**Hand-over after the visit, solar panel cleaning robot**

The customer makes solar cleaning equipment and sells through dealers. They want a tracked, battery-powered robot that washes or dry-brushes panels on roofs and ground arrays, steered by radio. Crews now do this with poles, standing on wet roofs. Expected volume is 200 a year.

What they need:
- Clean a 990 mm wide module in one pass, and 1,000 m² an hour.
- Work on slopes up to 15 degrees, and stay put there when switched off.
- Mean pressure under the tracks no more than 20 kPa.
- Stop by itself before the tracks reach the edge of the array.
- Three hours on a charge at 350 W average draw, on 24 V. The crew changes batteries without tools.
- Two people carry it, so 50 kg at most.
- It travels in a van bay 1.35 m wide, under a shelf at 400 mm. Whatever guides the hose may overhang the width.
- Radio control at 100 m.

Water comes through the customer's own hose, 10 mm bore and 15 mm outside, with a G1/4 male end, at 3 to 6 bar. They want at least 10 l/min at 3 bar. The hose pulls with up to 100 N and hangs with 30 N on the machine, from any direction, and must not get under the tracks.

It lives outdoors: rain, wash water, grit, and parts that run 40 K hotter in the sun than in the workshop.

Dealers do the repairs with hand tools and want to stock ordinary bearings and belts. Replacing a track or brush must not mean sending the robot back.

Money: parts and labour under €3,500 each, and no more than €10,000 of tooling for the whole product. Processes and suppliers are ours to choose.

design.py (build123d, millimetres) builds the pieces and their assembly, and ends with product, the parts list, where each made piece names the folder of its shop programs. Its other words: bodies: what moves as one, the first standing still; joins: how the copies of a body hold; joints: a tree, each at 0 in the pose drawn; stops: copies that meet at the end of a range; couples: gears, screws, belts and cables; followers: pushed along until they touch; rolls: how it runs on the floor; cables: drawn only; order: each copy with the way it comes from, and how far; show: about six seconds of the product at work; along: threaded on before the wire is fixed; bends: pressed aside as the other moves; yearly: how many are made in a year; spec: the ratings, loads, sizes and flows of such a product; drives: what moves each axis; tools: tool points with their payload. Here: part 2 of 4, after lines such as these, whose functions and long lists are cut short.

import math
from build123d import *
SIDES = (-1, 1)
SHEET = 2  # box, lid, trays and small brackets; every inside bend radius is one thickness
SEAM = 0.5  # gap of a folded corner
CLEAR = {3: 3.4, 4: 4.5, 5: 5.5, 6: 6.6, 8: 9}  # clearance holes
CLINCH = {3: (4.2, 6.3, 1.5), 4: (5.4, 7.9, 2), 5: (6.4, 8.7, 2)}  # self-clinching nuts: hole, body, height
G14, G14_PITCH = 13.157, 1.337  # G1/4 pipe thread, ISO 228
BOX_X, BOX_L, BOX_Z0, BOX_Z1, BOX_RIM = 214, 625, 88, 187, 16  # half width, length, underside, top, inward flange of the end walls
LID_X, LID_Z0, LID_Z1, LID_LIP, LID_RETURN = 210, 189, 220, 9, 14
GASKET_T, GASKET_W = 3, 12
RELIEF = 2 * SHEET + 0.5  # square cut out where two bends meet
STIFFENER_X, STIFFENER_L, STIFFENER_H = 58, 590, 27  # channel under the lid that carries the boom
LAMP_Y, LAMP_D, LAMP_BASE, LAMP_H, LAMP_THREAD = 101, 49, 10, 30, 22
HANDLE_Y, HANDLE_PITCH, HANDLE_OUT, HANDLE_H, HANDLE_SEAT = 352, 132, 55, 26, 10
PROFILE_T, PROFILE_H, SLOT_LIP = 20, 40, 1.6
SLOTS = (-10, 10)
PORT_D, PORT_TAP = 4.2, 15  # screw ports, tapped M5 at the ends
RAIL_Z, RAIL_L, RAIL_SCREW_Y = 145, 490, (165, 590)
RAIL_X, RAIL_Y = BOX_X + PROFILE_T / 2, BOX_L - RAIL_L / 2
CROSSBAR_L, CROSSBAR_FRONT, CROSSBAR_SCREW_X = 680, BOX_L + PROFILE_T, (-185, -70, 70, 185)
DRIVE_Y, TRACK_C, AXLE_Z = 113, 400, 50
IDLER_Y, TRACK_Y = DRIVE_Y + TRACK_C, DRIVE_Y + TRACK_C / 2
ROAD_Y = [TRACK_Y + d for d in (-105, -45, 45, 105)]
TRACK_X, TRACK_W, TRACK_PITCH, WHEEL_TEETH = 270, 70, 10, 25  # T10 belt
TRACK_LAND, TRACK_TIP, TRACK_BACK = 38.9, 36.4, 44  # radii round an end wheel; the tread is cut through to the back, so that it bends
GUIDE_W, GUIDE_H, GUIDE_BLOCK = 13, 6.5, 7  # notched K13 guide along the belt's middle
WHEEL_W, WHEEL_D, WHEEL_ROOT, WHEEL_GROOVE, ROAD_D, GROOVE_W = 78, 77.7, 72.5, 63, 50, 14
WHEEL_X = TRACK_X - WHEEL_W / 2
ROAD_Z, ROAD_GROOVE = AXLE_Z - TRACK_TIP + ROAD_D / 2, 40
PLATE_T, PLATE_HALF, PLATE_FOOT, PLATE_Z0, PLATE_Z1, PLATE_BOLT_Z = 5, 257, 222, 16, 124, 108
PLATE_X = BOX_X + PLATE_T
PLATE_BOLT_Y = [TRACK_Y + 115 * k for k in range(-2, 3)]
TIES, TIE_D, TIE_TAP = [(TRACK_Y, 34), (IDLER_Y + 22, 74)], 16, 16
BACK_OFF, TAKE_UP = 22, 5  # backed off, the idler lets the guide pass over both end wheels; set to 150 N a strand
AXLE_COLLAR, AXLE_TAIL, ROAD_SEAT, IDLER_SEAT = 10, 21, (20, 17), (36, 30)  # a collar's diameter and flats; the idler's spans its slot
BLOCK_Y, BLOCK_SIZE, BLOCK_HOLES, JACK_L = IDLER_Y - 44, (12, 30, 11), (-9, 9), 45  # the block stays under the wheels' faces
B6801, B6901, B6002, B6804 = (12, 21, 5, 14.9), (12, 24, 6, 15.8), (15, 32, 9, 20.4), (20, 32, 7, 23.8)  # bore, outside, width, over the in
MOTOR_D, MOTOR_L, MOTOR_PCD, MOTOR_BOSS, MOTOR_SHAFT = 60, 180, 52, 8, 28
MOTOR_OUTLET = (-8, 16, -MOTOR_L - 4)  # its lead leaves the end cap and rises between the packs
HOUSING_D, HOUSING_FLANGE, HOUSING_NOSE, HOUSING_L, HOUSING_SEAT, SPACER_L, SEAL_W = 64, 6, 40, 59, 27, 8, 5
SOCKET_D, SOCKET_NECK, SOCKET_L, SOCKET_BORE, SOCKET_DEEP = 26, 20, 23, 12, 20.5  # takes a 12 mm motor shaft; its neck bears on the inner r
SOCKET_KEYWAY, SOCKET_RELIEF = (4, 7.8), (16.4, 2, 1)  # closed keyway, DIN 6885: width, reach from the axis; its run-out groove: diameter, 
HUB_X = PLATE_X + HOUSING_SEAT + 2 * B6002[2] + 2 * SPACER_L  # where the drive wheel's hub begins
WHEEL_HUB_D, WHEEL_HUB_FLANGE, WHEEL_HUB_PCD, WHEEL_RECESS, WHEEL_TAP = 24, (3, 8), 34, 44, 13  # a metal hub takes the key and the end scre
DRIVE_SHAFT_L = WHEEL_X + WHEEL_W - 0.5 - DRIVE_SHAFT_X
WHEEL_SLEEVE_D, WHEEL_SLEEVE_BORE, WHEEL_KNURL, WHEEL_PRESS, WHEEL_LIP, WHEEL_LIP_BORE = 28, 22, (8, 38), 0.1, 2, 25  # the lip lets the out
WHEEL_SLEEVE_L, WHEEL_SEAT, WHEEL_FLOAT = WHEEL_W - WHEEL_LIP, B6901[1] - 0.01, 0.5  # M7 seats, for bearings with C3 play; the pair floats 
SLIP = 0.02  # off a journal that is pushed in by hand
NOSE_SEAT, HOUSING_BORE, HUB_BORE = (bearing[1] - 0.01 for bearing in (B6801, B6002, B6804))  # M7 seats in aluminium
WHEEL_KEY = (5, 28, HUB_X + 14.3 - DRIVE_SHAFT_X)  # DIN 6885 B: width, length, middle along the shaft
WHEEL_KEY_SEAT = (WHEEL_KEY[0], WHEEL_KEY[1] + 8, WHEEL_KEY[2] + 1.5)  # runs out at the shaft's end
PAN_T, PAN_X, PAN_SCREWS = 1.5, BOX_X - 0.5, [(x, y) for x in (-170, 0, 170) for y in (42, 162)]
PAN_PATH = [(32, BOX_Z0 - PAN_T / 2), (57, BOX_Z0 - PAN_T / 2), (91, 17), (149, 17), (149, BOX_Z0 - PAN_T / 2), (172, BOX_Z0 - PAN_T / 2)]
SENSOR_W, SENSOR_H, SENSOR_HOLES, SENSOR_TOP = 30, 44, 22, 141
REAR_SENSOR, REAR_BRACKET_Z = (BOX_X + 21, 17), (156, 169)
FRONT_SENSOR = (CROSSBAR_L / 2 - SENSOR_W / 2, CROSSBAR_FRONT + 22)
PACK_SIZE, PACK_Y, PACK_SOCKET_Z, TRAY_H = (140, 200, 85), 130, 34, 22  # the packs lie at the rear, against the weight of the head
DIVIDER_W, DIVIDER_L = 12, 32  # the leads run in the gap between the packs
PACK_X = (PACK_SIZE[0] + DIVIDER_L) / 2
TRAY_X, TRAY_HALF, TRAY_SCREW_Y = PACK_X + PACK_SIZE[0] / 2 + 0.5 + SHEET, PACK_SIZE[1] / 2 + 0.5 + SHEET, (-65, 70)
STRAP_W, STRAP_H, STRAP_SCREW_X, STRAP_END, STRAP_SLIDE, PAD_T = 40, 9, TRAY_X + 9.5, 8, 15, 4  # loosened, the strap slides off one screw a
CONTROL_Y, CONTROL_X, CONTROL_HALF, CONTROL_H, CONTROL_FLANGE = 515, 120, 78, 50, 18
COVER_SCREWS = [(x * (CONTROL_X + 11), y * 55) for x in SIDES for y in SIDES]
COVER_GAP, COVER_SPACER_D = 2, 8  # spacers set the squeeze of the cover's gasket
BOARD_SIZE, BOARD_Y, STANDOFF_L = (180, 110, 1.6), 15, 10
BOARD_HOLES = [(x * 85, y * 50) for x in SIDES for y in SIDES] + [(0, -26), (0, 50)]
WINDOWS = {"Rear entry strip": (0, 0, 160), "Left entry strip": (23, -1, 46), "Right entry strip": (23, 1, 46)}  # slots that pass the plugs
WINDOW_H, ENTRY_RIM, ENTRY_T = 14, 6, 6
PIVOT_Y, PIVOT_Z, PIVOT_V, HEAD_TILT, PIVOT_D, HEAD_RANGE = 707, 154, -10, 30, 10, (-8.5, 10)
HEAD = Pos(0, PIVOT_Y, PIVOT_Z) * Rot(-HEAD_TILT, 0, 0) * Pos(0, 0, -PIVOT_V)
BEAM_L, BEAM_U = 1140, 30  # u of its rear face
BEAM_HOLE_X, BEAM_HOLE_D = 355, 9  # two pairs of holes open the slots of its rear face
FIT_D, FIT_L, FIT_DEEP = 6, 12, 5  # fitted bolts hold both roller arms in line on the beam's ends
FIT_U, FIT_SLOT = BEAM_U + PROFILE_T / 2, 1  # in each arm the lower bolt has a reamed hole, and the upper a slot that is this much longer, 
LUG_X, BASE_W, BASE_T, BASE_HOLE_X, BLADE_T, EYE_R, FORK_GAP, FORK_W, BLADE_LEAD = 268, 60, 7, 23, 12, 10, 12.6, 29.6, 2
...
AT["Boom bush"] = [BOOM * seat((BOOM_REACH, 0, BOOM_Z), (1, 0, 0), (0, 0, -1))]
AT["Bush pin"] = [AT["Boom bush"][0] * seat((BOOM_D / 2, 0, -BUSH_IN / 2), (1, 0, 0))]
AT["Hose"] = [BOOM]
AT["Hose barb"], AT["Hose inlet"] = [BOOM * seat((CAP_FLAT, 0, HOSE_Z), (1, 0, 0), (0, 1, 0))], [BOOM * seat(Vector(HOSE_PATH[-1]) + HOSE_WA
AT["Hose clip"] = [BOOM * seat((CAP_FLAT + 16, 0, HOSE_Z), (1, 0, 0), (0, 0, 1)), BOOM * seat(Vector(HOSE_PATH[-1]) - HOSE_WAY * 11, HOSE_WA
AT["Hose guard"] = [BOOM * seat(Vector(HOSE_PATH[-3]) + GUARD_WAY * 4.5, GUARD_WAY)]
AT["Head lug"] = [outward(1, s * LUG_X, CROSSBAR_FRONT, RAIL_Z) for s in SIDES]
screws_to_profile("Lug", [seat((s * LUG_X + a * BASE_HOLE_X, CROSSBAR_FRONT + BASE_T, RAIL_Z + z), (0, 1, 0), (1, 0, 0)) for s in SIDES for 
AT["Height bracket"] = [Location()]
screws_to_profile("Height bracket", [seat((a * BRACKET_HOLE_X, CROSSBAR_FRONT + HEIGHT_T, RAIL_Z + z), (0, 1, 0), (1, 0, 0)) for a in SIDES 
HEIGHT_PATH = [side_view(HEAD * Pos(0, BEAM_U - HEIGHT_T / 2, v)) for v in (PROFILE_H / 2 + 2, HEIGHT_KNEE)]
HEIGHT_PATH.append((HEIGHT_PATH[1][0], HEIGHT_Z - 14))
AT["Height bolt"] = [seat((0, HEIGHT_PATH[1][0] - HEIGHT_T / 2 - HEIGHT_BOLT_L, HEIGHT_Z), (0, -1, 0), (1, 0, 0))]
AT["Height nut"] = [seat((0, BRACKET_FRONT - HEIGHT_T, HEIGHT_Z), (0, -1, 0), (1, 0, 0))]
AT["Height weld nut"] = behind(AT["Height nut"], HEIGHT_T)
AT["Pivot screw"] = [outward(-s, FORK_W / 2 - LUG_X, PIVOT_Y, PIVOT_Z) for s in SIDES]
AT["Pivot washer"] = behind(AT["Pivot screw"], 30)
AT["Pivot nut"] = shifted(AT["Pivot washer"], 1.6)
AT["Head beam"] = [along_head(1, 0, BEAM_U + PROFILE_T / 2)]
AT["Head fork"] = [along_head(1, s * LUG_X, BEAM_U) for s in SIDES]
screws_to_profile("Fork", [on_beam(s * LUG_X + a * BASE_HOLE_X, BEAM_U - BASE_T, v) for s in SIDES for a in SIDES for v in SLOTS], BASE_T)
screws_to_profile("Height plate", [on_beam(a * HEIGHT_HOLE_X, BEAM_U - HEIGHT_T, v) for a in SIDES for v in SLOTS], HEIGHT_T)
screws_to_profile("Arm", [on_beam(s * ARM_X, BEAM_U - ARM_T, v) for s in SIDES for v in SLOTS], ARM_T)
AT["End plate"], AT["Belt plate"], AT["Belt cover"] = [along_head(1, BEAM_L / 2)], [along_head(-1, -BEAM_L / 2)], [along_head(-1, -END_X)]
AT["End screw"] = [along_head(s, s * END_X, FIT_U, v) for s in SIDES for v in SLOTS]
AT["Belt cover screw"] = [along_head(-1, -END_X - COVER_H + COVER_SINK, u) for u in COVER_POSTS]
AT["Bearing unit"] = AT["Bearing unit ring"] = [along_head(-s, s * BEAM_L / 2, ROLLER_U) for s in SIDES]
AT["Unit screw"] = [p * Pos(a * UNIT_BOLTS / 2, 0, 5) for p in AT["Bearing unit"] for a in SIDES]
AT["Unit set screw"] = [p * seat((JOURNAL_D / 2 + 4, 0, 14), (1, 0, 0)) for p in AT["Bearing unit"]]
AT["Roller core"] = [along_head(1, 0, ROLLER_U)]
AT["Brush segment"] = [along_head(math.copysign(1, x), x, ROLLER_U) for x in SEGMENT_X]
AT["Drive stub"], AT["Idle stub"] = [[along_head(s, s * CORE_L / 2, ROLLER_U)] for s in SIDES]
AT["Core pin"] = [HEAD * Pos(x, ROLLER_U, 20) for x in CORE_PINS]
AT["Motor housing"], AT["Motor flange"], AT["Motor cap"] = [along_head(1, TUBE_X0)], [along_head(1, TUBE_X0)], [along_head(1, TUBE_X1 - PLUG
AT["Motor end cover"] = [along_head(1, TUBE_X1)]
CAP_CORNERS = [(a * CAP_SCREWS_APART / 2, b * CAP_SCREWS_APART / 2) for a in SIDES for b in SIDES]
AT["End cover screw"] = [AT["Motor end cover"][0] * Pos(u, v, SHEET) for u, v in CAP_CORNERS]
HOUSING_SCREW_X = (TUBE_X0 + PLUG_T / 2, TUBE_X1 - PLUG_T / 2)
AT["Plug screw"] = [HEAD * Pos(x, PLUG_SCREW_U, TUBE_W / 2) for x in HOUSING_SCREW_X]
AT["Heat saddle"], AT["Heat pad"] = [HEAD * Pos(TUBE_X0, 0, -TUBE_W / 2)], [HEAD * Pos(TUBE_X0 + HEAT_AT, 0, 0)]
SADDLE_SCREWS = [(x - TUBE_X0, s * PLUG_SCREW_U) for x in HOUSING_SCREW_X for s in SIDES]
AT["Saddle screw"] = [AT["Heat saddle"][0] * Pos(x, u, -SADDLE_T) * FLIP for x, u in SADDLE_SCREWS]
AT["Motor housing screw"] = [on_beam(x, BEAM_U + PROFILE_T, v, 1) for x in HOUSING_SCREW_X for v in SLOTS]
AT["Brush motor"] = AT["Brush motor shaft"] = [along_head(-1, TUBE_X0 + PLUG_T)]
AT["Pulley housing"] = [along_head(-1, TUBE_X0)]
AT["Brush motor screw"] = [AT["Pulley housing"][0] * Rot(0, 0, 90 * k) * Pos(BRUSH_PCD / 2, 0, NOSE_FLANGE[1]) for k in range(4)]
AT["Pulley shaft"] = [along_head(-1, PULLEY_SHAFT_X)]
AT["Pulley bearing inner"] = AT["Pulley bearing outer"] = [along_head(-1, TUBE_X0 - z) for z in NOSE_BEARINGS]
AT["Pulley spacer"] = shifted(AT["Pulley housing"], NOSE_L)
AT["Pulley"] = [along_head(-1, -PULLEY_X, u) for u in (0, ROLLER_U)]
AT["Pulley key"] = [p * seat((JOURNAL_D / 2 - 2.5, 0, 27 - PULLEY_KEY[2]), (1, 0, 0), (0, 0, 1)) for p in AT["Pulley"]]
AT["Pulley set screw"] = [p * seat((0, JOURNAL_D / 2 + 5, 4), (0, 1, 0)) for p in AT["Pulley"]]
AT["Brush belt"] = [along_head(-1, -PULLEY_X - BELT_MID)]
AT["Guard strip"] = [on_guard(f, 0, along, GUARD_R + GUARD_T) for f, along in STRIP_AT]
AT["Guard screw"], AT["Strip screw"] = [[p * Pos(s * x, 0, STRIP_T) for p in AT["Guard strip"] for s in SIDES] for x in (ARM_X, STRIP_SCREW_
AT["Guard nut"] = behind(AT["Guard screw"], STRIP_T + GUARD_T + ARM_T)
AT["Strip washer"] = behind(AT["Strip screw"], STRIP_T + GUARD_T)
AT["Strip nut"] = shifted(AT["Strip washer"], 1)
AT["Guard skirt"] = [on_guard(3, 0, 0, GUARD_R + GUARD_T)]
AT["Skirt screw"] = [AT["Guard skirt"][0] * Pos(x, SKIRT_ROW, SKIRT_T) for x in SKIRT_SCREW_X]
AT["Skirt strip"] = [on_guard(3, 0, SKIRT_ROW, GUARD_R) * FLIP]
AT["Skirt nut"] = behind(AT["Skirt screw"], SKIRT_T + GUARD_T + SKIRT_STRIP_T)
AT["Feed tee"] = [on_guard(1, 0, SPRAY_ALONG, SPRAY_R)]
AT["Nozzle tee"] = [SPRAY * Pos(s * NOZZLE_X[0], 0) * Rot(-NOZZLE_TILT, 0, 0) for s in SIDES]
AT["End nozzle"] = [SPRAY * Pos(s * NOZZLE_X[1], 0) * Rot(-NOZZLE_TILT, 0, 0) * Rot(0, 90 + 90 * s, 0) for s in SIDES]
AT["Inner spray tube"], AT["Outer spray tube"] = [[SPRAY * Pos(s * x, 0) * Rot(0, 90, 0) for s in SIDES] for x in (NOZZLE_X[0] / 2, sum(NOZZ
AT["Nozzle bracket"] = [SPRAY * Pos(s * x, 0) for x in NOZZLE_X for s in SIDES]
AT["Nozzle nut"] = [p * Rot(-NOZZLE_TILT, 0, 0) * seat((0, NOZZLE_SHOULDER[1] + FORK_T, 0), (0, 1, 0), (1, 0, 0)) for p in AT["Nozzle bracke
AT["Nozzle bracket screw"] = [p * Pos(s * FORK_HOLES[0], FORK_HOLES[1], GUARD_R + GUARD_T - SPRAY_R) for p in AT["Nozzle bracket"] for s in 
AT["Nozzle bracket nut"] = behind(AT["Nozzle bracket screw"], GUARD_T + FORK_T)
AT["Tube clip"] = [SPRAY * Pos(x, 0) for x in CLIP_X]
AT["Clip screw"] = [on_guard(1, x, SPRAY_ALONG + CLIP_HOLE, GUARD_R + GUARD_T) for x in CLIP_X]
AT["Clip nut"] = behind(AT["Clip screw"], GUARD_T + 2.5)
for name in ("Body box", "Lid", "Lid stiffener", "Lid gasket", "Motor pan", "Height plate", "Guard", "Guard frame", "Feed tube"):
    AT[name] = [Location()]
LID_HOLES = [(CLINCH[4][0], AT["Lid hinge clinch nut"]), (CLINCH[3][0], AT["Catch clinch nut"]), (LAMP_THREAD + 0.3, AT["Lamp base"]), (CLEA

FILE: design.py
def make_lid():
    x, low, top = LID_X - SHEET / 2, LID_Z0 + SHEET / 2, LID_Z1 - SHEET / 2
    with BuildPart() as lid:
        side = [(LID_X + LID_LIP, low), (x, low), (x, top)]
        extrude(folded(Plane.XZ.offset(-BOX_L / 2), side + [(-a, z) for a, z in side[::-1]], SHEET), amount=BOX_L / 2 - RELIEF, both=True)
        ends = [(LID_RETURN, low), (SHEET / 2, low), (SHEET / 2, top)]  # the return lips press on the gasket
        extrude(folded(Plane.YZ, ends + [(BOX_L - y, z) for y, z in ends[::-1]], SHEET), amount=LID_X - RELIEF, both=True)
        skirt_z, skirt_h = (LID_Z0 + LID_Z1) / 2, LID_Z1 - LID_Z0 - 2 * RELIEF
        with Locations(*[(s * x, BOX_L / 2, skirt_z) for s in SIDES]):
            Box(SHEET, BOX_L, skirt_h)
        with Locations(*[(0, y, skirt_z) for y in (SHEET / 2, BOX_L - SHEET / 2)]):
            Box(2 * (LID_X - SHEET - SEAM), SHEET, skirt_h)
        for d, places in LID_HOLES:
            extrude(bores(places, d, SHEET / 2), amount=SHEET, both=True, mode=Mode.SUBTRACT)
    return lid.part


def make_lid_gasket():  # closed-cell EPDM, 35 to 65 kPa at a quarter's squeeze, which loads the latches
    with BuildPart() as gasket:
        with BuildSketch(Plane.XY.offset(LID_Z0 - GASKET_T)):
            with Locations((0, BOX_L / 2)):
                RectangleRounded(2 * (LID_X + LID_LIP - 1), BOX_L - 4, 3)
                RectangleRounded(2 * (LID_X + LID_LIP - 1 - GASKET_W), BOX_L - 4 - 2 * GASKET_W, 3, mode=Mode.SUBTRACT)
        extrude(amount=GASKET_T)
    return gasket.part


def make_lid_stiffener():
    x, top = STIFFENER_X - SHEET / 2, STIFFENER_Z + SHEET / 2
    half = [(x, LID_Z1 - SHEET - STIFFENER_H), (x, top)]
    with BuildPart() as channel:
        extrude(folded(Plane.XZ.offset(-BOX_L / 2), half + [(-a, z) for a, z in half[::-1]], SHEET), amount=STIFFENER_L / 2, both=True)
        for d, places in ((CLEAR[5], AT["Pedestal nut"]), (LAMP_THREAD + 1, AT["Lamp nut"]), (CLEAR[6], AT["Stay screw"])):
            extrude(bores(places, d, SHEET / 2), amount=SHEET, both=True, mode=Mode.SUBTRACT)
    return channel.part


def make_motor_pan():
    with BuildPart() as pan:
        extrude(folded(Plane.YZ, PAN_PATH, PAN_T), amount=PAN_X, both=True)
        extrude(bores(AT["Pan screw"], CLEAR[5] + 0.5, 1), amount=SHEET, both=True, mode=Mode.SUBTRACT)
        extrude(bores([Pos(s * 20, DRIVE_Y, PAN_PATH[2][1]) for s in SIDES], 6, 0), amount=SHEET, both=True, mode=Mode.SUBTRACT)  # drains
    return pan.part


def make_side_plate():
    with BuildPart() as plate:
        with BuildSketch() as flat:
            half = [(PLATE_FOOT, PLATE_Z0), (PLATE_HALF, BOX_Z0 - 2), (PLATE_HALF, PLATE_Z1)]
            Polygon(*[(TRACK_Y + y, z) for y, z in half], *[(TRACK_Y - y, z) for y, z in half[::-1]], align=None)
            fillet(flat.vertices(), 5)
            with Locations(*[(y, PLATE_BOLT_Z) for y in PLATE_BOLT_Y], *TIES):
                Circle(CLEAR[6] / 2, mode=Mode.SUBTRACT)
            with Locations(*[(y, ROAD_Z) for y in ROAD_Y]):
                Circle(5.15, mode=Mode.SUBTRACT)
            with Locations((IDLER_Y + (TAKE_UP - BACK_OFF) / 2, AXLE_Z)):
                SlotCenterToCenter(TAKE_UP + BACK_OFF, 10.3, mode=Mode.SUBTRACT)
            with Locations(*[(BLOCK_Y, AXLE_Z + z) for z in BLOCK_HOLES]):
                Circle(CLEAR[5] / 2, mode=Mode.SUBTRACT)
            with Locations((DRIVE_Y, AXLE_Z)):
                Circle(B6002[1] / 2 + 0.5, mode=Mode.SUBTRACT)
                with PolarLocations(MOTOR_PCD / 2, 4, 45):
                    Circle(CLEAR[5] / 2, mode=Mode.SUBTRACT)
        extrude(amount=PLATE_T)
    return plate.part


def make_rear_sensor_bracket():
    middle = REAR_SENSOR[0] - BOX_X
    with BuildPart() as bracket:
        path = [(SHEET / 2, REAR_BRACKET_Z[1] + 7 - SENSOR_TOP), (SHEET / 2, SHEET / 2), (middle + SENSOR_W / 2 + 1, SHEET / 2)]
        extrude(folded(Plane.XZ, path, SHEET), amount=SENSOR_W / 2 + 1, both=True)
        extrude(bores([seat((0, 0, z - SENSOR_TOP), (1, 0, 0)) for z in REAR_BRACKET_Z], CLEAR[4], 0), amount=SHEET, mode=Mode.SUBTRACT)
        with Locations((middle, 0, SHEET)):
            with GridLocations(SENSOR_HOLES, SENSOR_HOLES, 2, 2):
                Hole(CLEAR[3] / 2, SHEET)
    return bracket.part


def make_front_sensor_bracket():
    top, middle = RAIL_Z + PROFILE_H / 2 - SENSOR_TOP + SHEET / 2, FRONT_SENSOR[1] - CROSSBAR_FRONT
    with BuildPart() as bracket:
        path = [(-PROFILE_T, top), (SHEET / 2 + 0.5, top), (SHEET / 2 + 0.5, SHEET / 2), (middle + SENSOR_W / 2 + 1, SHEET / 2)]
        extrude(folded(Plane.YZ, path, SHEET), amount=SENSOR_W / 2 + 1, both=True)
        with Locations((0, -PROFILE_T / 2, top + SHEET / 2)):
            Hole(CLEAR[5] / 2, SHEET)
        with Locations((0, middle, SHEET)):
            with GridLocations(SENSOR_HOLES, SENSOR_HOLES, 2, 2):
                Hole(CLEAR[3] / 2, SHEET)
    return bracket.part


def make_battery_tray():
    x, y, relief = TRAY_X - SHEET / 2, TRAY_HALF - SHEET / 2, 2 * SHEET + 1
    with BuildPart() as tray:
        extrude(folded(Plane.XZ, [(-x, TRAY_H), (-x, SHEET / 2), (x, SHEET / 2), (x, TRAY_H)], SHEET), amount=TRAY_HALF - 2 * SHEET, both=True)
        extrude(folded(Plane.YZ, [(-y, TRAY_H), (-y, SHEET / 2), (y, SHEET / 2), (y, TRAY_H)], SHEET), amount=TRAY_X - relief, both=True)
        with Locations(*[(0, y, SHEET) for y in TRAY_SCREW_Y]):
            Hole(CLEAR[5] / 2)
        with BuildSketch():  # room for the pan's nuts and the motor leads' grommets
            with Locations(*[(x, y - PACK_Y) for x, y in PAN_SCREWS if x == 0]):
                Circle(6)
            with Locations((0, DRIVE_Y - PACK_Y)):
                SlotCenterToCenter(2 * MOTOR_OUTLET[1], DIVIDER_L - 2, rotation=90)
        extrude(amount=SHEET, mode=Mode.SUBTRACT)
    return tray.part


def make_battery_strap():
    y = (STRAP_W - SHEET) / 2
    with BuildPart() as strap:
        extrude(folded(Plane.YZ, [(-y, STRAP_H), (-y, SHEET / 2), (y, SHEET / 2), (y, STRAP_H)], SHEET), amount=STRAP_SCREW_X + STRAP_END, both=True)
        with BuildSketch():
            with Locations(*[(s * STRAP_SCREW_X, 0) for s in SIDES]):
                SlotCenterToCenter(2 * STRAP_SLIDE, CLEAR[5])
        extrude(amount=SHEET, mode=Mode.SUBTRACT)
    return strap.part


def make_strap_pad():
    with BuildPart() as pad:
        with BuildSketch():
            RectangleRounded(2 * (PACK_X + 55), STRAP_W - 8, 3)
        extrude(amount=PAD_T)
    return pad.part


def make_control_box():
    x, y, top = CONTROL_X - SHEET / 2, CONTROL_HALF - SHEET / 2, CONTROL_H - SHEET / 2
    half = [(CONTROL_X + CONTROL_FLANGE, top), (x, top), (x, SHEET / 2)]
    with BuildPart() as box:
        extrude(folded(Plane.XZ, half + [(-a, z) for a, z in half[::-1]], SHEET), amount=CONTROL_HALF - RELIEF, both=True)
        extrude(folded(Plane.YZ, [(-y, CONTROL_H), (-y, SHEET / 2), (y, SHEET / 2), (y, CONTROL_H)], SHEET), amount=CONTROL_X - RELIEF, both=True)
        with Locations(*[(s * x, 0, CONTROL_H / 2) for s in SIDES]):
            Box(SHEET, 2 * CONTROL_HALF, CONTROL_H - 2 * RELIEF)
        with Locations(*[(0, s * y, CONTROL_H / 2) for s in SIDES]):
            Box(2 * (CONTROL_X - SHEET - SEAM), SHEET, CONTROL_H - 2 * RELIEF)
        holes = [(CLEAR[4], AT["Control box screw"]), (CLINCH[4][0], AT["Control cover clinch nut"]), (4.2, shifted(AT["Standoff"], SHEET))]
        for d, places in holes:
            extrude(bores([CONTROL.inverse() * p for p in places], d, SHEET / 2), amount=SHEET, both=True, mode=Mode.SUBTRACT)
        for name, (_, _, length) in WINDOWS.items():
            with BuildSketch(Plane(CONTROL.inverse() * AT[name][0])):
                RectangleRounded(length, WINDOW_H, 2)
            extrude(amount=-SHEET, mode=Mode.SUBTRACT)
    return box.part


def make_control_cover():
    y = CONTROL_HALF + 4 + SHEET / 2
    with BuildPart() as cover:
        extrude(folded(Plane.YZ, [(-y, -12), (-y, SHEET / 2), (y, SHEET / 2), (y, -12)], SHEET), amount=CONTROL_X + CONTROL_FLANGE, both=True)
        with Locations(*[(x, y, SHEET) for x, y in COVER_SCREWS]):
            Hole(CLEAR[4] / 2 + 0.25)
    return cover.part


def make_control_gasket():
    with BuildPart() as gasket:
        with BuildSketch():
            RectangleRounded(2 * (CONTROL_X + CONTROL_FLANGE), 2 * (CONTROL_HALF + 2), 3)
            RectangleRounded(2 * (CONTROL_X - 8), 2 * (CONTROL_HALF - 8), 3, mode=Mode.SUBTRACT)
            with Locations(*COVER_SCREWS):
                Circle(COVER_SPACER_D / 2, mode=Mode.SUBTRACT)
        extrude(amount=GASKET_T)
    return gasket.part

def make_control_board():
    with BuildPart() as board:
        with BuildSketch():
            Rectangle(*BOARD_SIZE[:2])
            with Locations(*BOARD_HOLES):
                Circle(1.6, mode=Mode.SUBTRACT)
            for plug, rows in SOCKET_HOLES.items():
                for d, count, pitch, inset in rows:
                    pins = [point(place, (k - (count - 1) / 2) * pitch, 0, -inset) for place in AT[plug] for k in range(count)]
                    with Locations(*[(x, y - CONTROL_Y - BOARD_Y) for x, y, _ in pins]):
                        Circle(d / 2, mode=Mode.SUBTRACT)
        extrude(amount=BOARD_SIZE[2])
    return board.part


def make_height_plate():
    with BuildPart() as plate:
        extrude(folded(Plane.YZ, HEIGHT_PATH, HEIGHT_T, 5), amount=HEIGHT_W / 2, both=True)
        with BuildSketch(*[Plane(on_beam(s * HEIGHT_HOLE_X, BEAM_U - HEIGHT_T, 0)) for s in SIDES]):  # each slot takes two screws
            SlotCenterToCenter(HEIGHT_SLOT, CLEAR[5], rotation=90)
        extrude(amount=-HEIGHT_T, mode=Mode.SUBTRACT)
    return plate.part


def make_height_bracket():
    rear, front = CROSSBAR_FRONT + HEIGHT_T / 2, BRACKET_FRONT - HEIGHT_T / 2
    with BuildPart() as bracket:
        extrude(folded(Plane.YZ, [(rear, RAIL_Z + PROFILE_H / 2), (rear, BRACKET_STEP), (front, BRACKET_STEP), (front, HEIGHT_Z - 13)], HEIGHT_T, 5), amount=BRACKET_W / 2, both=True)
        extrude(bores(AT["Height bracket screw"], CLEAR[5], 0), amount=-HEIGHT_T, mode=Mode.SUBTRACT)
        extrude(bores(AT["Height nut"], CLEAR[8], 0), amount=-HEIGHT_T, mode=Mode.SUBTRACT)
    return bracket.part


def make_guard_frame():
    r = GUARD_R - ARM_T / 2
    foot = side_view(HEAD * Pos(0, BEAM_U - ARM_T / 2, -PROFILE_H / 2))
    top = ROLLER_AT.Z + r
    knee = (foot[0] + (top - foot[1]) * math.tan(math.radians(HEAD_TILT)), top)
    with BuildPart() as frame:
        for s in SIDES:
            path = [foot, knee, *guard_corners(r)[:2], side_view(on_guard(2, 0, STRIP_AT[1][1] + STRIP_W / 2, r))]
            extrude(folded(Plane.YZ.offset(s * ARM_X), path, ARM_T, 4), amount=ARM_W / 2, both=True)
        with Locations((0, knee[0] + 6 + ARM_TIE / 2, top)):
            Box(2 * ARM_X, ARM_TIE, ARM_T)
        extrude(bores(AT["Arm screw"], CLEAR[5], 0), amount=-ARM_T, mode=Mode.SUBTRACT)
        extrude(bores(AT["Guard nut"], CLEAR[4], 0), amount=-ARM_T, mode=Mode.SUBTRACT)
    return frame.part


def make_guard():
    r = GUARD_R + GUARD_T / 2
    with BuildPart() as guard:
        path = [side_view(on_guard(0, 0, -GUARD_REAR, r)), *guard_corners(r), side_view(on_guard(3, 0, GUARD_LOW, r))]
        extrude(folded(Plane.YZ, path, GUARD_T, 7), amount=GUARD_L / 2, both=True)
        extrude(bores(shifted(AT["Guard screw"] + AT["Strip screw"], -STRIP_T) + shifted(AT["Skirt screw"], -SKIRT_T), 5.5, 0), amount=-GUARD_T, mode=Mode.SUBTRACT)  # wide, as the sheet grows in the sun
        extrude(bores(AT["Clip screw"] + AT["Nozzle bracket screw"], CLEAR[4], 0), amount=-GUARD_T, mode=Mode.SUBTRACT)
        extrude(bores([on_guard(1, 0, SPRAY_ALONG, GUARD_R)], 16, 0), amount=GUARD_T, mode=Mode.SUBTRACT)
    return guard.part


def make_guard_skirt():
    with BuildPart() as skirt:
        with BuildSketch():
            with Locations((0, sum(SKIRT_SPAN) / 2)):
                RectangleRounded(GUARD_L, SKIRT_SPAN[1] - SKIRT_SPAN[0], 3)
            with Locations(*[(x, SKIRT_ROW) for x in SKIRT_SCREW_X]):
                Circle(CLEAR[4] / 2, mode=Mode.SUBTRACT)
        extrude(amount=SKIRT_T)
    return skirt.part


def make_nozzle_bracket():
    foot, nose, tilt = GUARD_R - SPRAY_R - FORK_T / 2, NOZZLE_SHOULDER[1] + FORK_T / 2, math.radians(NOZZLE_TILT)
    face = Rot(-NOZZLE_TILT, 0, 0) * seat((0, nose, 0), (0, 1, 0), (0, 0, -1))
    path = [(FORK_HOLES[1] - FORK_PRONG, foot), ((nose + foot * math.sin(tilt)) / math.cos(tilt), foot), side_view(face * Pos(FORK_PRONG, 0))]
    with BuildPart() as bracket:
        extrude(folded(Plane.YZ, path, FORK_T), amount=FORK_WIDE / 2, both=True)
        with BuildSketch(Plane(face)):
            with Locations((FORK_PRONG, 0)):
                SlotCenterToCenter(2 * FORK_PRONG, NOZZLE_THREAD + 0.3)
        extrude(amount=FORK_T, both=True, mode=Mode.SUBTRACT)
        with Locations(*[(s * FORK_HOLES[0], FORK_HOLES[1], foot) for s in SIDES]):
            Hole(CLEAR[4] / 2)
    return bracket.part


def make_pedestal():
    x, top = PEDESTAL_X - PEDESTAL_T / 2, PEDESTAL_Z - LID_Z1
    half = [(PEDESTAL_FOOT, PEDESTAL_T / 2), (x, PEDESTAL_T / 2), (x, top - PEDESTAL_T / 2)]
    with BuildPart() as pedestal:
        extrude(folded(Plane.XZ, half + [(-a, z) for a, z in half[::-1]], PEDESTAL_T, PEDESTAL_BEND), amount=PEDESTAL_L / 2, both=True)
        with BuildSketch(Plane.XY.offset(top)):
            add(double_d(*[size + FLAT_PLAY for size in SPINDLE_TAIL]))
        extrude(amount=-PEDESTAL_T, mode=Mode.SUBTRACT)
        with Locations((0, 0, PEDESTAL_T)):
            with GridLocations(*PEDESTAL_BOLTS, 2, 2):
                Hole(CLEAR[5] / 2, PEDESTAL_T)
    return pedestal.part


def make_drag_washer():
    with BuildPart() as washer:
        with BuildSketch():
            Circle(DRAG_D / 2)
            add(double_d(*[size + FLAT_PLAY for size in SPINDLE_SEAT]), mode=Mode.SUBTRACT)
        extrude(amount=DRAG_T)
    return washer.part


def make_motor_end_cover():
    with BuildPart() as cover:
        with BuildSketch():
            RectangleRounded(TUBE_W - 0.4, TUBE_W - 0.4, 1)
            Circle(8.2, mode=Mode.SUBTRACT)
            with Locations(*CAP_CORNERS):
                Circle(CLEAR[3] / 2, mode=Mode.SUBTRACT)
        extrude(amount=SHEET)
    return cover.part


# ---- Sawn pieces

RAIL_HOLES = [HANDLE_Y - RAIL_Y + s * HANDLE_PITCH / 2 for s in SIDES]


def make_side_rail():
    with BuildPart() as rail:
        extrude(profile_section(), amount=RAIL_L / 2, both=True)
        extrude(bores([seat((0, 0, z), (1, 0, 0)) for z in RAIL_HOLES], CLEAR[6], 0), amount=PROFILE_T, both=True, mode=Mode.SUBTRACT)
        extrude(bores([seat((0, y, z - RAIL_Y), (1, 0, 0)) for z in RAIL_SCREW_Y for y in SLOTS], CLEAR[5], 0), amount=PROFILE_T, both=True, mode=Mode.SUBTRACT)
        extrude(bores([Pos(0, y, RAIL_L / 2) for y in SLOTS], 5, 0), amount=-PORT_TAP, mode=Mode.SUBTRACT)
    return rail.part


def make_crossbar():
    with BuildPart() as bar:
        extrude(profile_section(), amount=CROSSBAR_L / 2, both=True)
        extrude(bores([seat((0, y, z), (1, 0, 0)) for z in (-RAIL_X, *CROSSBAR_SCREW_X, RAIL_X) for y in SLOTS], CLEAR[5], 0), amount=PROFILE_T, both=True, mode=Mode.SUBTRACT)
    return bar.part


def make_head_beam():
    with BuildPart() as beam:
        extrude(profile_section(), amount=BEAM_L / 2, both=True)
        extrude(bores([seat((0, y, z), (1, 0, 0)) for z in HOUSING_SCREW_X for y in SLOTS], CLEAR[5], 0), amount=PROFILE_T, both=True, mode=Mode.SUBTRACT)
        extrude(bores([seat((-PROFILE_T / 2, y, s * BEAM_HOLE_X), (1, 0, 0)) for s in SIDES for y in SLOTS], BEAM_HOLE_D, 0), amount=SLOT_LIP + 0.5, mode=Mode.SUBTRACT)
        with Locations(*[seat((0, y, s * BEAM_L / 2), (0, 0, s)) for s in SIDES for y in SLOTS]):
            CounterBoreHole(2.5, FIT_D / 2, FIT_DEEP, PORT_TAP + 1)
    return beam.part


def make_cross_tie():
    with BuildPart() as tie:
        Cylinder(TIE_D / 2, 2 * BOX_X)
        extrude(bores([seat((0, 0, s * BOX_X), (0, 0, s)) for s in SIDES], 6, 0), amount=-TIE_TAP, mode=Mode.SUBTRACT)
        extrude(bores([seat((0, 0, s * BOX_X), (0, 0, s)) for s in SIDES], 5, 0), amount=-TIE_TAP - 3, mode=Mode.SUBTRACT)
    return tie.part


def make_tension_block():
    with BuildPart() as block:
        Box(*BLOCK_SIZE, align=(Align.CENTER, Align.CENTER, Align.MIN))
        with Locations(*[(0, y, BLOCK_SIZE[2]) for y in BLOCK_HOLES]):
            Hole(2.5)
        with Locations(seat((0, 0, JACK_Z), (1, 0, 0))):
            Hole(2.5)
    return block.part


def make_pack_divider():
    with BuildPart() as divider:
        Box(DIVIDER_L, DIVIDER_W, DIVIDER_W, align=(Align.CENTER, Align.CENTER, Align.MIN))
        with Locations((0, 0, DIVIDER_W)):
            Hole(CLEAR[5] / 2)
    return divider.part


def make_guard_strip():
    with BuildPart() as strip:
        Box(GUARD_L, STRIP_W, STRIP_T, align=(Align.CENTER, Align.CENTER, Align.MIN))
        with Locations(*[(s * x, 0, STRIP_T) for s in SIDES for x in (ARM_X, STRIP_SCREW_X)]):
            Hole(CLEAR[4] / 2)
    return strip.part


def make_skirt_strip():
    with BuildPart() as strip:
        Box(GUARD_L, STRIP_W, SKIRT_STRIP_T, align=(Align.CENTER, Align.CENTER, Align.MIN))
        with Locations(*[(x, 0, SKIRT_STRIP_T) for x in SKIRT_SCREW_X]):
            Hole(CLEAR[4] / 2)
    return strip.part


def make_roller_core():
    with BuildPart() as core:
        with BuildSketch():
            Rectangle(CORE_W, CORE_W)
            Rectangle(CORE_W - 2 * CORE_WALL, CORE_W - 2 * CORE_WALL, mode=Mode.SUBTRACT)
        extrude(amount=CORE_L / 2, both=True)
        with Locations(*[seat((0, 0, s * CORE_L / 2), (0, 0, s)) for s in SIDES]):
            Hole(CORE_BORE / 2, CORE_BORE_L)
        with Locations(*[seat((0, 0, x), (0, 1, 0)) for x in CORE_PINS]):
            Hole(2.5)
    return core.part


def make_motor_housing():
    with BuildPart() as tube:
        with BuildSketch():
            Rectangle(TUBE_W, TUBE_W)
            Rectangle(TUBE_W - 2 * TUBE_WALL, TUBE_W - 2 * TUBE_WALL, mode=Mode.SUBTRACT)
        extrude(amount=TUBE_L)
        with Locations(*[seat((TUBE_W / 2, v, x - TUBE_X0), (1, 0, 0)) for x in HOUSING_SCREW_X for v in SLOTS]):
            Hole(CLEAR[5] / 2, TUBE_WALL)
        with Locations(*[AT["Motor housing"][0].inverse() * p for p in AT["Plug screw"] + shifted(AT["Saddle screw"], -SADDLE_T)]):
            Hole(CLEAR[4] / 2, TUBE_WALL)
        with BuildSketch(Plane.XZ.offset(TUBE_W / 2)):  # window for the heat saddle
            with Locations((0, HEAT_AT)):
                RectangleRounded(*SADDLE_WINDOW, 3)
        extrude(amount=-TUBE_WALL, mode=Mode.SUBTRACT)
    return tube.part


def make_boom_tube():
    start, end, wide = BOOM_SLOT
    with BuildPart() as tube:
        with BuildSketch(Plane.YZ):
            Circle(BOOM_D / 2)
            Circle(BOOM_D / 2 - BOOM_WALL, mode=Mode.SUBTRACT)
        extrude(amount=BOOM_REACH - HUB_FLAT)
        with BuildSketch():
            with Locations(((start + end) / 2 - HUB_FLAT, 0)):
                SlotOverall(end - start, wide)
        extrude(amount=BOOM_D, mode=Mode.SUBTRACT)
        with Locations(Pos(BOOM_REACH - HUB_FLAT - BUSH_IN / 2, 0, -BOOM_D / 2) * FLIP):
            Hole(BUSH_PIN_D / 2, BUSH_PIN_L)
    return tube.part


# ---- Plates and milled pieces

PLUG_W, PLUG_TAP = TUBE_W - 2 * TUBE_WALL - 0.4, 10
PLUG_HOLES = [(PLUG_SCREW_U, 1), (PLUG_SCREW_U, -1), (-PLUG_SCREW_U, -1)]  # M4, along the arms, in its top (1) or underside (-1)


def plug_blank():
    with BuildPart() as blank:
        with BuildSketch():
            RectangleRounded(PLUG_W, PLUG_W, 2)
        extrude(amount=PLUG_T)
    return blank.part


def housing_plug():
    """The plate that closes an end of the motor housing, tapped for the screws that hold it to the beam, the housing and the saddle."""
    with BuildPart() as plug:
        add(plug_blank())
        with Locations(*[seat((PLUG_W / 2, v, PLUG_T / 2), (1, 0, 0)) for v in SLOTS]):
            Hole(2.5, PLUG_TAP)
            Hole(2.1, PLUG_TAP + 2)
        with Locations(*[seat((u, s * PLUG_W / 2, PLUG_T / 2), (0, s, 0)) for u, s in PLUG_HOLES]):
            Hole(2, PLUG_TAP)
            Hole(1.65, PLUG_TAP + 1.5)
    return plug.part


def make_motor_flange():
    with BuildPart() as flange:
        add(housing_plug())
        with BuildSketch():  # slots for the pulley housing's spigot and the motor's screws
            SlotCenterToCenter(2 * MOTOR_SLIDE, NOSE_SPIGOT + 0.4)
            SlotCenterToCenter(BRUSH_PCD + 2 * MOTOR_SLIDE, SLIDE_SLOT)
            with GridLocations(0, BRUSH_PCD, 1, 2):
                SlotCenterToCenter(2 * MOTOR_SLIDE, SLIDE_SLOT)
        extrude(amount=PLUG_T, mode=Mode.SUBTRACT)
    return flange.part


def make_motor_cap():
    with BuildPart() as cap:
        add(housing_plug())
        with Locations((0, 0, PLUG_T)):
            Hole(8)  # M16 x 1.5 for the gland
            with Locations(*CAP_CORNERS):
                Hole(1.5)
    return cap.part


def make_heat_saddle():
    with BuildPart() as saddle:
        with Locations((TUBE_L / 2, 0, 0)):
            Box(TUBE_L + 2 * SHEET, SADDLE_W, SADDLE_T, align=(Align.CENTER, Align.CENTER, Align.MAX))
        with Locations((HEAT_AT, 0, 0)):
            Box(HEAT_PAD[1], SADDLE_BOSS, SADDLE_H, align=(Align.CENTER, Align.CENTER, Align.MIN))
        with Locations(seat((HEAT_AT, 0, TUBE_W / 2), (1, 0, 0))):
            Hole(SADDLE_R)
        with BuildSketch():
            with Locations(*SADDLE_SCREWS):
                SlotCenterToCenter(2 * MOTOR_SLIDE, SLIDE_SLOT, rotation=90)
        extrude(amount=-SADDLE_T, mode=Mode.SUBTRACT)
    return saddle.part


def arm_seats(side):
    """The hole and the slot for a roller arm's fitted bolts. The slot takes up the scatter of their distance, and its flanks set the arm's angle."""
    with BuildSketch() as seats:
        with Locations((FIT_U, side * SLOTS[0])):
            Circle(FIT_D / 2)
        with Locations((FIT_U, side * SLOTS[1])):
            SlotCenterToCenter(FIT_SLOT, FIT_D, rotation=90)
    return seats.sketch

def end_plate_blank():
    with BuildPart() as blank:
        with BuildSketch() as flat:
            with Locations((BEAM_U - 2, 0)):
                Rectangle(ROLLER_U + 14 - BEAM_U + 2, 2 * END_R, align=(Align.MIN, Align.CENTER))
            fillet(flat.vertices().group_by(Axis.X)[0], 2)
            with Locations((ROLLER_U + 14, 0)):
                Circle(END_R)
        extrude(amount=END_T)
    return blank.part


def make_end_plate():
    with BuildPart() as plate:
        add(end_plate_blank())
        extrude(arm_seats(1), amount=END_T, mode=Mode.SUBTRACT)
        with Locations(*[(ROLLER_U + s * UNIT_BOLTS / 2, 0, END_T) for s in SIDES]):
            Hole(3)
    return plate.part


def case_outline(inset=0):
    with BuildSketch() as outline:
        with Locations((ROLLER_U / 2, 0)):
            SlotCenterToCenter(ROLLER_U, 2 * (CASE_R - inset))
    return outline.sketch


def belt_plate_blank():
    with BuildPart() as blank:
        with BuildSketch():
            add(case_outline())
            SlotCenterToCenter(2 * MOTOR_SLIDE, NOSE_D + 1.5, mode=Mode.SUBTRACT)
        extrude(amount=END_T)
    return blank.part


def make_belt_plate():
    with BuildPart() as plate:
        add(belt_plate_blank())
        extrude(arm_seats(-1), amount=END_T, mode=Mode.SUBTRACT)
        with Locations((0, 0, END_T)):
            with Locations((ROLLER_U, 0)):
                Hole(JOURNAL_D / 2 + 1)
                with GridLocations(UNIT_BOLTS, 0, 2, 1):
                    Hole(3)
            with Locations(*[(u, 0) for u in COVER_POSTS]):
                Hole(2)
    return plate.part


def make_belt_cover():
    with BuildPart() as cover:
        extrude(case_outline(), amount=COVER_H)
        fillet(cover.edges().group_by(Axis.Z)[-1], 4)
        extrude(case_outline(-1), amount=3)
        extrude(case_outline(COVER_WALL), amount=COVER_H - COVER_WALL, mode=Mode.SUBTRACT)
        with BuildSketch():
            with Locations(*[(u, 0) for u in COVER_POSTS]):
                Circle(5.5)
        extrude(amount=COVER_H - 1)
        with Locations(*[(u, 0, COVER_H) for u in COVER_POSTS]):
            CounterBoreHole(CLEAR[4] / 2, 4, COVER_SINK)
    return cover.part


LUG_EYE, FORK_EYE = (PIVOT_Y - CROSSBAR_FRONT, PIVOT_Z - RAIL_Z), (-BEAM_U, PIVOT_V)


def blade_outline(eye):
    """A blade from a foot on the profile to a round end about the pivot."""
    foot = math.copysign(BASE_T, eye[0])
    touch = []
    for s in SIDES:  # where the lines from the foot's corners touch the round end
        to_corner = Vector(foot - eye[0], s * PROFILE_H / 2 - eye[1])
        turn = -s * math.copysign(math.degrees(math.acos(EYE_R / to_corner.length)), eye[0])
        touch.append(Vector(eye) + to_corner.normalized().rotate(Axis.Z, turn) * EYE_R)
    with BuildSketch() as outline:
        with BuildLine():
            Polyline(touch[0], (foot, -PROFILE_H / 2), (foot, PROFILE_H / 2), touch[1])
            ThreePointArc(touch[1], (eye[0] + math.copysign(EYE_R, eye[0]), eye[1]), touch[0])
        make_face()
    return outline.sketch


def make_head_lug():
    with BuildPart() as lug:
        Box(BASE_T, PROFILE_H, BASE_W, align=(Align.MIN, Align.CENTER, Align.CENTER))
        extrude(blade_outline(LUG_EYE), amount=BLADE_T / 2, both=True)
        with BuildSketch(Plane.XZ):  # lead-in for the fork
            with Locations(*[(LUG_EYE[0] + EYE_R, s * BLADE_T / 2) for s in SIDES]):
                RegularPolygon(BLADE_LEAD, 4)
        extrude(amount=PROFILE_H, both=True, mode=Mode.SUBTRACT)
        with Locations(LUG_EYE):
            Hole(PIVOT_D / 2)
        with Locations(*[seat((BASE_T, y, s * BASE_HOLE_X), (1, 0, 0)) for s in SIDES for y in SLOTS]):
            Hole(CLEAR[5] / 2)
    return lug.part


def make_head_fork():
    with BuildPart() as fork:
        extrude(blade_outline(FORK_EYE), amount=FORK_W / 2, both=True)
        Box(4 * BEAM_U, 2 * PROFILE_H, FORK_GAP, mode=Mode.SUBTRACT)
        Box(BASE_T, PROFILE_H, BASE_W, align=(Align.MAX, Align.CENTER, Align.CENTER))
        with Locations(FORK_EYE):
            Hole(PIVOT_D / 2)
        with Locations(*[seat((0, y, s * BASE_HOLE_X), (1, 0, 0)) for s in SIDES for y in SLOTS]):
            Hole(CLEAR[5] / 2)
    return fork.part


# ---- Turned pieces: outside and inside as (radius, height), from the bottom up

BREAK = 0.5  # lead-in chamfer


def stepped(start, *steps, inside=False, lead=BREAK):
    """The outline of cylinders (diameter, up to), with a lead-in at both ends."""
    points, z, way = [], start, lead if inside else -lead
    for d, end in steps:
        points += [(d / 2, z), (d / 2, end)]
        z = end
    (r0, z0), (r1, z1) = points[0], points[-1]
    return [(r0 + way, z0), (r0, z0 + lead), *points[1:-1], (r1, z1 - lead), (r1 + way, z1)]


def turned(outside, inside=None):
    return half_section(outside + (inside[::-1] if inside else [(0, outside[-1][1]), (0, outside[0][1])]))


def wheel_outside(d, groove):
    return stepped(0, (d, (WHEEL_W - GROOVE_W) / 2), (groove, (WHEEL_W + GROOVE_W) / 2), (d, WHEEL_W))


WHEEL_INSIDE = stepped(0, (WHEEL_SLEEVE_D - WHEEL_PRESS, WHEEL_SLEEVE_L), (WHEEL_LIP_BORE, WHEEL_W), inside=True)
WHEEL_SLEEVE_OUTSIDE = stepped(0, (WHEEL_SLEEVE_D, WHEEL_SLEEVE_L))
WHEEL_SLEEVE_INSIDE = stepped(0, (WHEEL_SEAT, B6901[2]), (WHEEL_SLEEVE_BORE, WHEEL_SLEEVE_L - B6901[2]), (WHEEL_SEAT, WHEEL_SLEEVE_L), inside=True)
WHEEL_HUB_L, WHEEL_FLOOR = WHEEL_X + WHEEL_W - HUB_X, HUB_X - WHEEL_X + WHEEL_HUB_FLANGE[1]
DRIVE_WHEEL_INSIDE = stepped(0, (WHEEL_RECESS, WHEEL_FLOOR), (WHEEL_HUB_D, WHEEL_W), inside=True)
WHEEL_HUB_OUTSIDE = stepped(0, (WHEEL_HUB_D, WHEEL_HUB_FLANGE[0]), (WHEEL_RECESS - 0.3, WHEEL_HUB_FLANGE[1]), (WHEEL_HUB_D - 2 * SLIP, WHEEL_HUB_L))
WHEEL_HUB_INSIDE, WHEEL_KEYWAY = stepped(0, (B6002[0], WHEEL_HUB_L), inside=True), B6002[0] / 2 + 2.3
AXLE_L, END_TAP, AXLE_RELIEF = WHEEL_X + WHEEL_SLEEVE_L + WHEEL_FLOAT - PLATE_X, 12, (-4, -1.5)
AXLE_OUTSIDE = {collar: stepped(-AXLE_TAIL, (10, AXLE_RELIEF[0]), (7.8, AXLE_RELIEF[1]), (10, 0), (collar, AXLE_COLLAR), (15, WHEEL_X - PLATE_X), (B6901[0] - SLIP, AXLE_L)) for collar, _ in (ROAD_SEAT, IDLER_SEAT)}
HOUSING_OUTSIDE = stepped(0, (HOUSING_D, HOUSING_FLANGE), (HOUSING_NOSE, HOUSING_L))
HOUSING_INSIDE = stepped(0, (HOUSING_BORE, HOUSING_SEAT + B6002[2]), (28, HOUSING_SEAT + B6002[2] + SPACER_L), (HOUSING_BORE, HOUSING_L), inside=True)
DRIVE_SHAFT_OUTSIDE = stepped(0, (SOCKET_D, SOCKET_L - 1), (SOCKET_NECK, SOCKET_L), (B6002[0] - SLIP, DRIVE_SHAFT_L))
SPACER_OUTSIDE, SPACER_INSIDE = stepped(0, (20, SPACER_L)), stepped(0, (B6002[0] + 0.1, SPACER_L), inside=True)
PULLEY_SHAFT_OUTSIDE = stepped(0, (PULLEY_SOCKET_D, PULLEY_SHOULDER - 1), (14.5, PULLEY_SHOULDER), (JOURNAL_D - SLIP, PULLEY_SHAFT_L))
NOSE_OUTSIDE = stepped(0.5 - PLUG_T, (NOSE_SPIGOT, 0), NOSE_FLANGE, (NOSE_D, NOSE_L))
NOSE_OUTSIDE[3:5] = stepped(0, NOSE_FLANGE)  # both edges of the flange are broken
NOSE_INSIDE = stepped(0.5 - PLUG_T, (BRUSH_BOSS, -5), (PULLEY_SOCKET_D + 2, NOSE_BEARINGS[0] - 1), (NOSE_SEAT, NOSE_BEARINGS[0] + B6801[2]), (18, NOSE_BEARINGS[1]), (NOSE_SEAT, NOSE_L), inside=True)
STUB_OUTSIDE = {length: stepped(-STUB_IN, (CORE_BORE - 2 * SLIP, 0), (STUB_D, STUB_OUT), (JOURNAL_D - SLIP, length)) for length in (DRIVE_STUB_L, IDLE_STUB_L)}
HUB_OUTSIDE = stepped(0, (HUB_D, HUB_H))
SPINDLE_COLLAR, SPINDLE_CLIP, SPINDLE_GROOVE = PEDESTAL_Z - SPINDLE_Z, CIRCLIP_Z - SPINDLE_Z, SPINDLE_RING - SPINDLE_Z
SPINDLE_SHOULDER = HUB_Z + HUB_SEATS[0] - SPINDLE_Z
SPINDLE_OUTSIDE = stepped(0, (SPINDLE_TAIL[0], SPINDLE_COLLAR - 2.5), (17.7, SPINDLE_COLLAR), (SPINDLE_SEAT[0], SPINDLE_SHOULDER - 1), (23, SPINDLE_SHOULDER), (B6804[0] - SLIP, SPINDLE_CLIP), (19, SPINDLE_CLIP + 1.3),
                          (B6804[0] - SLIP, SPINDLE_CLIP + 2.2))[:-2]
SPINDLE_OUTSIDE += [((B6804[0] - SLIP) / 2, SPINDLE_CLIP + 2.2), (B6804[0] / 2 - 1, SPINDLE_CLIP + 3.2), ((SPINDLE_NECK - 0.1) / 2, SPINDLE_CLIP + 3.2),  # lead-in for the bearings and the sleeve
                    *stepped(SPINDLE_CLIP + 3.2, (SPINDLE_NECK - 0.1, SPINDLE_GROOVE - 1.35), (12.7, SPINDLE_GROOVE + 1.35), (SPINDLE_NECK - 0.1, SPINDLE_TOP - SPINDLE_Z))[2:]]
SLEEVE_L = HUB_SEATS[1] - HUB_SEATS[0] - B6804[2]
SLEEVE_OUTSIDE, SLEEVE_INSIDE = stepped(0, (28.4, SLEEVE_L), lead=2.5), stepped(0, (B6804[0] + 0.2, SLEEVE_L), inside=True)  # the hub's bore centres it for the spindle
PORT_DEEP = 9
SPINDLE_INSIDE = stepped(0, (G14, PORT_DEEP), (11.8, PORT_DEEP + 2.5), (SPINDLE_BORE, SPINDLE_TOP - SPINDLE_Z), inside=True)
CAP_OUTSIDE, CAP_BORE = stepped(-CAP_SPIGOT, (B6804[1] - 0.06, 0), (CAP_D, CAP_H)), HOSE_Z + 7 - HUB_Z - HUB_H
CAP_INSIDE = [(SPINDLE_NECK / 2 + 0.7, -CAP_SPIGOT), (SPINDLE_NECK / 2, 1.5 - CAP_SPIGOT), (SPINDLE_NECK / 2, CAP_BORE)]  # the O-ring runs in this bore
BUSH_OUTSIDE, BUSH_INSIDE = stepped(-BUSH_IN, (BOOM_D - 2 * BOOM_WALL - 0.3, 0), (BUSH_D, BUSH_T)), stepped(-BUSH_IN, (BUSH_BORE, BUSH_T), inside=True)


def make_road_wheel():
    with BuildPart() as wheel:
        revolve(turned(wheel_outside(ROAD_D, ROAD_GROOVE), WHEEL_INSIDE))
    return wheel.part


def make_idler_wheel():
    with BuildPart() as wheel:
        revolve(turned(wheel_outside(WHEEL_D, WHEEL_GROOVE), WHEEL_INSIDE))
        extrude(wheel_section(), amount=WHEEL_W, mode=Mode.INTERSECT)
    return wheel.part


def make_wheel_sleeve():
    with BuildPart() as sleeve:
        revolve(turned(WHEEL_SLEEVE_OUTSIDE, WHEEL_SLEEVE_INSIDE))
    return sleeve.part


def make_drive_wheel():
    with BuildPart() as wheel:
        revolve(turned(wheel_outside(WHEEL_D, WHEEL_GROOVE), DRIVE_WHEEL_INSIDE))
        extrude(wheel_section(), amount=WHEEL_W, mode=Mode.INTERSECT)
        with Locations(Pos(0, 0, WHEEL_FLOOR) * FLIP):
            with PolarLocations(WHEEL_HUB_PCD / 2, 4, 45):
                Hole(2.5, WHEEL_TAP)
                Hole(2.1, WHEEL_TAP + 2.5)
    return wheel.part


def make_wheel_hub():
    with BuildPart() as hub:
        revolve(turned(WHEEL_HUB_OUTSIDE, WHEEL_HUB_INSIDE))
        Box(WHEEL_KEYWAY, WHEEL_KEY[0], WHEEL_HUB_L, align=(Align.MIN, Align.CENTER, Align.MIN), mode=Mode.SUBTRACT)
        with PolarLocations(WHEEL_HUB_PCD / 2, 4, 45):
            Hole(CLEAR[5] / 2)
    return hub.part


def stub_axle(collar, flats):
    with BuildPart() as axle:
        revolve(turned(AXLE_OUTSIDE[collar]))
        with Locations(*[(s * (flats / 2 + 5), 0, AXLE_COLLAR / 2) for s in SIDES]):  # spanner flats; the jack screw bears on one
            Box(10, collar, AXLE_COLLAR, mode=Mode.SUBTRACT)
        with Locations((0, 0, AXLE_L)):
            Hole(2.5, END_TAP)
            Hole(2.1, END_TAP + 2.5)
    return axle.part


def make_wheel_axle():
    return stub_axle(*ROAD_SEAT)


def make_idler_axle():
    return stub_axle(*IDLER_SEAT)


def make_pulley_housing():
    with BuildPart() as housing:
        revolve(turned(NOSE_OUTSIDE, NOSE_INSIDE))
        with PolarLocations(BRUSH_PCD / 2, 4):
            Hole(CLEAR[4] / 2)
    return housing.part


def make_drive_housing():
    with BuildPart() as housing:
        revolve(turned(HOUSING_OUTSIDE, HOUSING_INSIDE))
        with PolarLocations(MOTOR_PCD / 2, 4, 45):
            Hole(CLEAR[5] / 2)
    return housing.part


def socket_shaft(outside, deep):
    """A shaft whose foot takes a motor's keyed shaft."""
    relief, wide, land = SOCKET_RELIEF
    with BuildPart() as shaft:
        revolve(turned(outside))
        with Locations(FLIP):
            CounterSinkHole(SOCKET_BORE / 2, SOCKET_BORE / 2 + BREAK, deep, 90)
        with Locations((0, 0, deep - land)):
            Cylinder(relief / 2, wide, align=(Align.CENTER, Align.CENTER, Align.MAX), mode=Mode.SUBTRACT)
        Box(SOCKET_KEYWAY[1], SOCKET_KEYWAY[0], deep - land - wide, align=(Align.MIN, Align.CENTER, Align.MIN), mode=Mode.SUBTRACT)
    return shaft.part


def make_drive_shaft():
    with BuildPart() as shaft:
        add(socket_shaft(DRIVE_SHAFT_OUTSIDE, SOCKET_DEEP))
        extrude(keyway(B6002[0] / 2 - 3, WHEEL_KEY_SEAT[2], *WHEEL_KEY_SEAT[:2]), amount=6, mode=Mode.SUBTRACT)
        with Locations((0, 0, DRIVE_SHAFT_L)):
            Hole(3, END_TAP + 4)
            Hole(2.5, END_TAP + 7)
    return shaft.part


def make_shaft_spacer():
    with BuildPart() as spacer:
        revolve(turned(SPACER_OUTSIDE, SPACER_INSIDE))
    return spacer.part


def make_pulley_shaft():
    with BuildPart() as shaft:
        add(socket_shaft(PULLEY_SHAFT_OUTSIDE, PULLEY_SOCKET))
        extrude(keyway(JOURNAL_D / 2 - 2.5, PULLEY_SHAFT_L - PULLEY_KEY[2], *PULLEY_KEY[:2]), amount=6, mode=Mode.SUBTRACT)
    return shaft.part


def roller_stub(length):
    with BuildPart() as stub:
        revolve(turned(STUB_OUTSIDE[length]))
        with Locations(seat((0, 0, CORE_PIN_X - CORE_L / 2), (0, 1, 0))):
            Hole(2.5)
    return stub.part


def make_idle_stub():
    return roller_stub(IDLE_STUB_L)


def make_drive_stub():
    with BuildPart() as stub:
        add(roller_stub(DRIVE_STUB_L))
        extrude(keyway(JOURNAL_D / 2 - 2.5, DRIVE_STUB_L - PULLEY_KEY[2], *PULLEY_KEY[:2]), amount=6, mode=Mode.SUBTRACT)
    return stub.part


def make_spindle():
    with BuildPart() as spindle:
        revolve(turned(SPINDLE_OUTSIDE, SPINDLE_INSIDE))
        for (d, flats), length in ((SPINDLE_TAIL, SPINDLE_COLLAR), (SPINDLE_SEAT, SPINDLE_SHOULDER)):
            with Locations(*[(s * (flats / 2 + 5), 0, length / 2) for s in SIDES]):
                Box(10, d, length, mode=Mode.SUBTRACT)
    return spindle.part


def make_spindle_sleeve():
    with BuildPart() as sleeve:
        revolve(turned(SLEEVE_OUTSIDE, SLEEVE_INSIDE))
    return sleeve.part


def hub_inside(stock=0):
    """stock: what stays on the seats until the tube is welded on."""
    floor = HUB_H - CAP_RECESS
    seats = stepped(DRAG_DEEP, (HUB_BORE - 2 * stock, HUB_SEATS[0] + B6804[2]), (29, HUB_SEATS[1]), (HUB_BORE - 2 * stock, floor), inside=True, lead=BREAK + stock)
    return [*stepped(0, (DRAG_BORE, DRAG_DEEP), inside=True)[:2], (DRAG_BORE / 2, DRAG_DEEP), *seats, (CAP_GASKET[0] / 2, floor), (CAP_GASKET[0] / 2, HUB_H)]


def make_boom_hub():
    with BuildPart() as hub:
        revolve(turned(HUB_OUTSIDE, hub_inside()))
        extrude(bores([seat((HUB_FLAT, 0, BOOM_Z - HUB_Z), (1, 0, 0))], BOOM_D + 0.2, 0), amount=HUB_D, mode=Mode.SUBTRACT)  # locates the tube for welding
        with Locations(seat((-HUB_D / 2, 0, CAP_SCREW_Z - HUB_Z), (-1, 0, 0))):
            Hole(2, HUB_D / 2)
    return hub.part


def make_swivel_cap():
    port = seat((CAP_FLAT, 0, HOSE_Z - HUB_Z - HUB_H), (1, 0, 0))
    with BuildPart() as cap:
        revolve(turned(CAP_OUTSIDE))
        revolve(turned(CAP_INSIDE), mode=Mode.SUBTRACT)
        with Locations((CAP_FLAT, 0, 0)):
            Box(10, CAP_D, CAP_H, align=(Align.MIN, Align.CENTER, Align.MIN), mode=Mode.SUBTRACT)
        with Locations(port):
            Hole(G14 / 2, CAP_FLAT)
        extrude(bores([seat((-CAP_LOCK_R, 0, CAP_SCREW_Z - HUB_Z - HUB_H), (-1, 0, 0))], CAP_LOCK_D, 0), amount=5, mode=Mode.SUBTRACT)
    return cap.part


def make_boom_bush():
    with BuildPart() as bush:
        revolve(turned(BUSH_OUTSIDE, BUSH_INSIDE))
        with Locations(seat((BOOM_D / 2, 0, -BUSH_IN / 2), (1, 0, 0))):
            Hole(BUSH_PIN_D / 2, BOOM_D / 2)
    return bush.part


# ---- Bought units

def make_track():
    run, turn = TRACK_C, WHEEL_TEETH * TRACK_PITCH / 2
    pitch_r = turn / math.pi

    def on_loop(s, r):
        """The place s along the pitch line, r from the wheels' axes: z points outward, x along the loop."""
        half, s = divmod(s, run + turn)
        return Pos(run * half, 0, 0) * Rot(0, 0, 180 * half) * Pos(min(s, run), 0, 0) * Rot(0, 0, -math.degrees(max(s - run, 0) / pitch_r)) * Pos(0, r, 0) * Rot(-90, 0, 0)

    rows = []
    for across in (range(-3, 4), [k + 0.5 for k in range(-4, 4)]):
        with BuildSketch() as row:  # diamonds, 10 apart across the belt
            with Locations(*[(0, 10 * k) for k in across]):
                Polygon((-5.4, 0), (0, -4), (5.4, 0), (0, 4), align=None)
            Rectangle(20, TRACK_W - 1, mode=Mode.INTERSECT)
        rows.append(extrude(row.sketch, amount=AXLE_Z - TRACK_BACK + 0.5, dir=(0, 0, -1)).solids())
    spots = [(run * k / 60, 0) for k in range(60)] + [(run + turn * k / 24, 0.4) for k in range(24)]
    teeth = [(k + 0.25) * TRACK_PITCH for k in range(round(2 * (run + turn) / TRACK_PITCH))]
    with BuildPart() as track:
        with BuildSketch():
            with Locations((run / 2, 0)):
                SlotCenterToCenter(run, 2 * TRACK_BACK)
                SlotCenterToCenter(run, 2 * TRACK_LAND, mode=Mode.SUBTRACT)
            with Locations(*[on_loop(s, TRACK_TIP) * Rot(90, 0, 0) for s in teeth]):
                Polygon((-1.7, 0), (1.7, 0), (2.8, 3), (-2.8, 3), align=None)
        extrude(amount=TRACK_W / 2, both=True)
        with BuildSketch():
            with Locations(*[on_loop(s, TRACK_LAND - GUIDE_H) * Rot(90, 0, 0) for s in teeth]):
                Rectangle(GUIDE_BLOCK, GUIDE_H + 1, align=(Align.CENTER, Align.MIN))
        extrude(amount=GUIDE_W / 2, both=True)
    pads = [on_loop(half * (run + turn) + s, AXLE_Z - sunk) * pad for half in (0, 1) for k, (s, sunk) in enumerate(spots) for pad in rows[k % 2]]
    return track.part.fuse(Compound(pads))
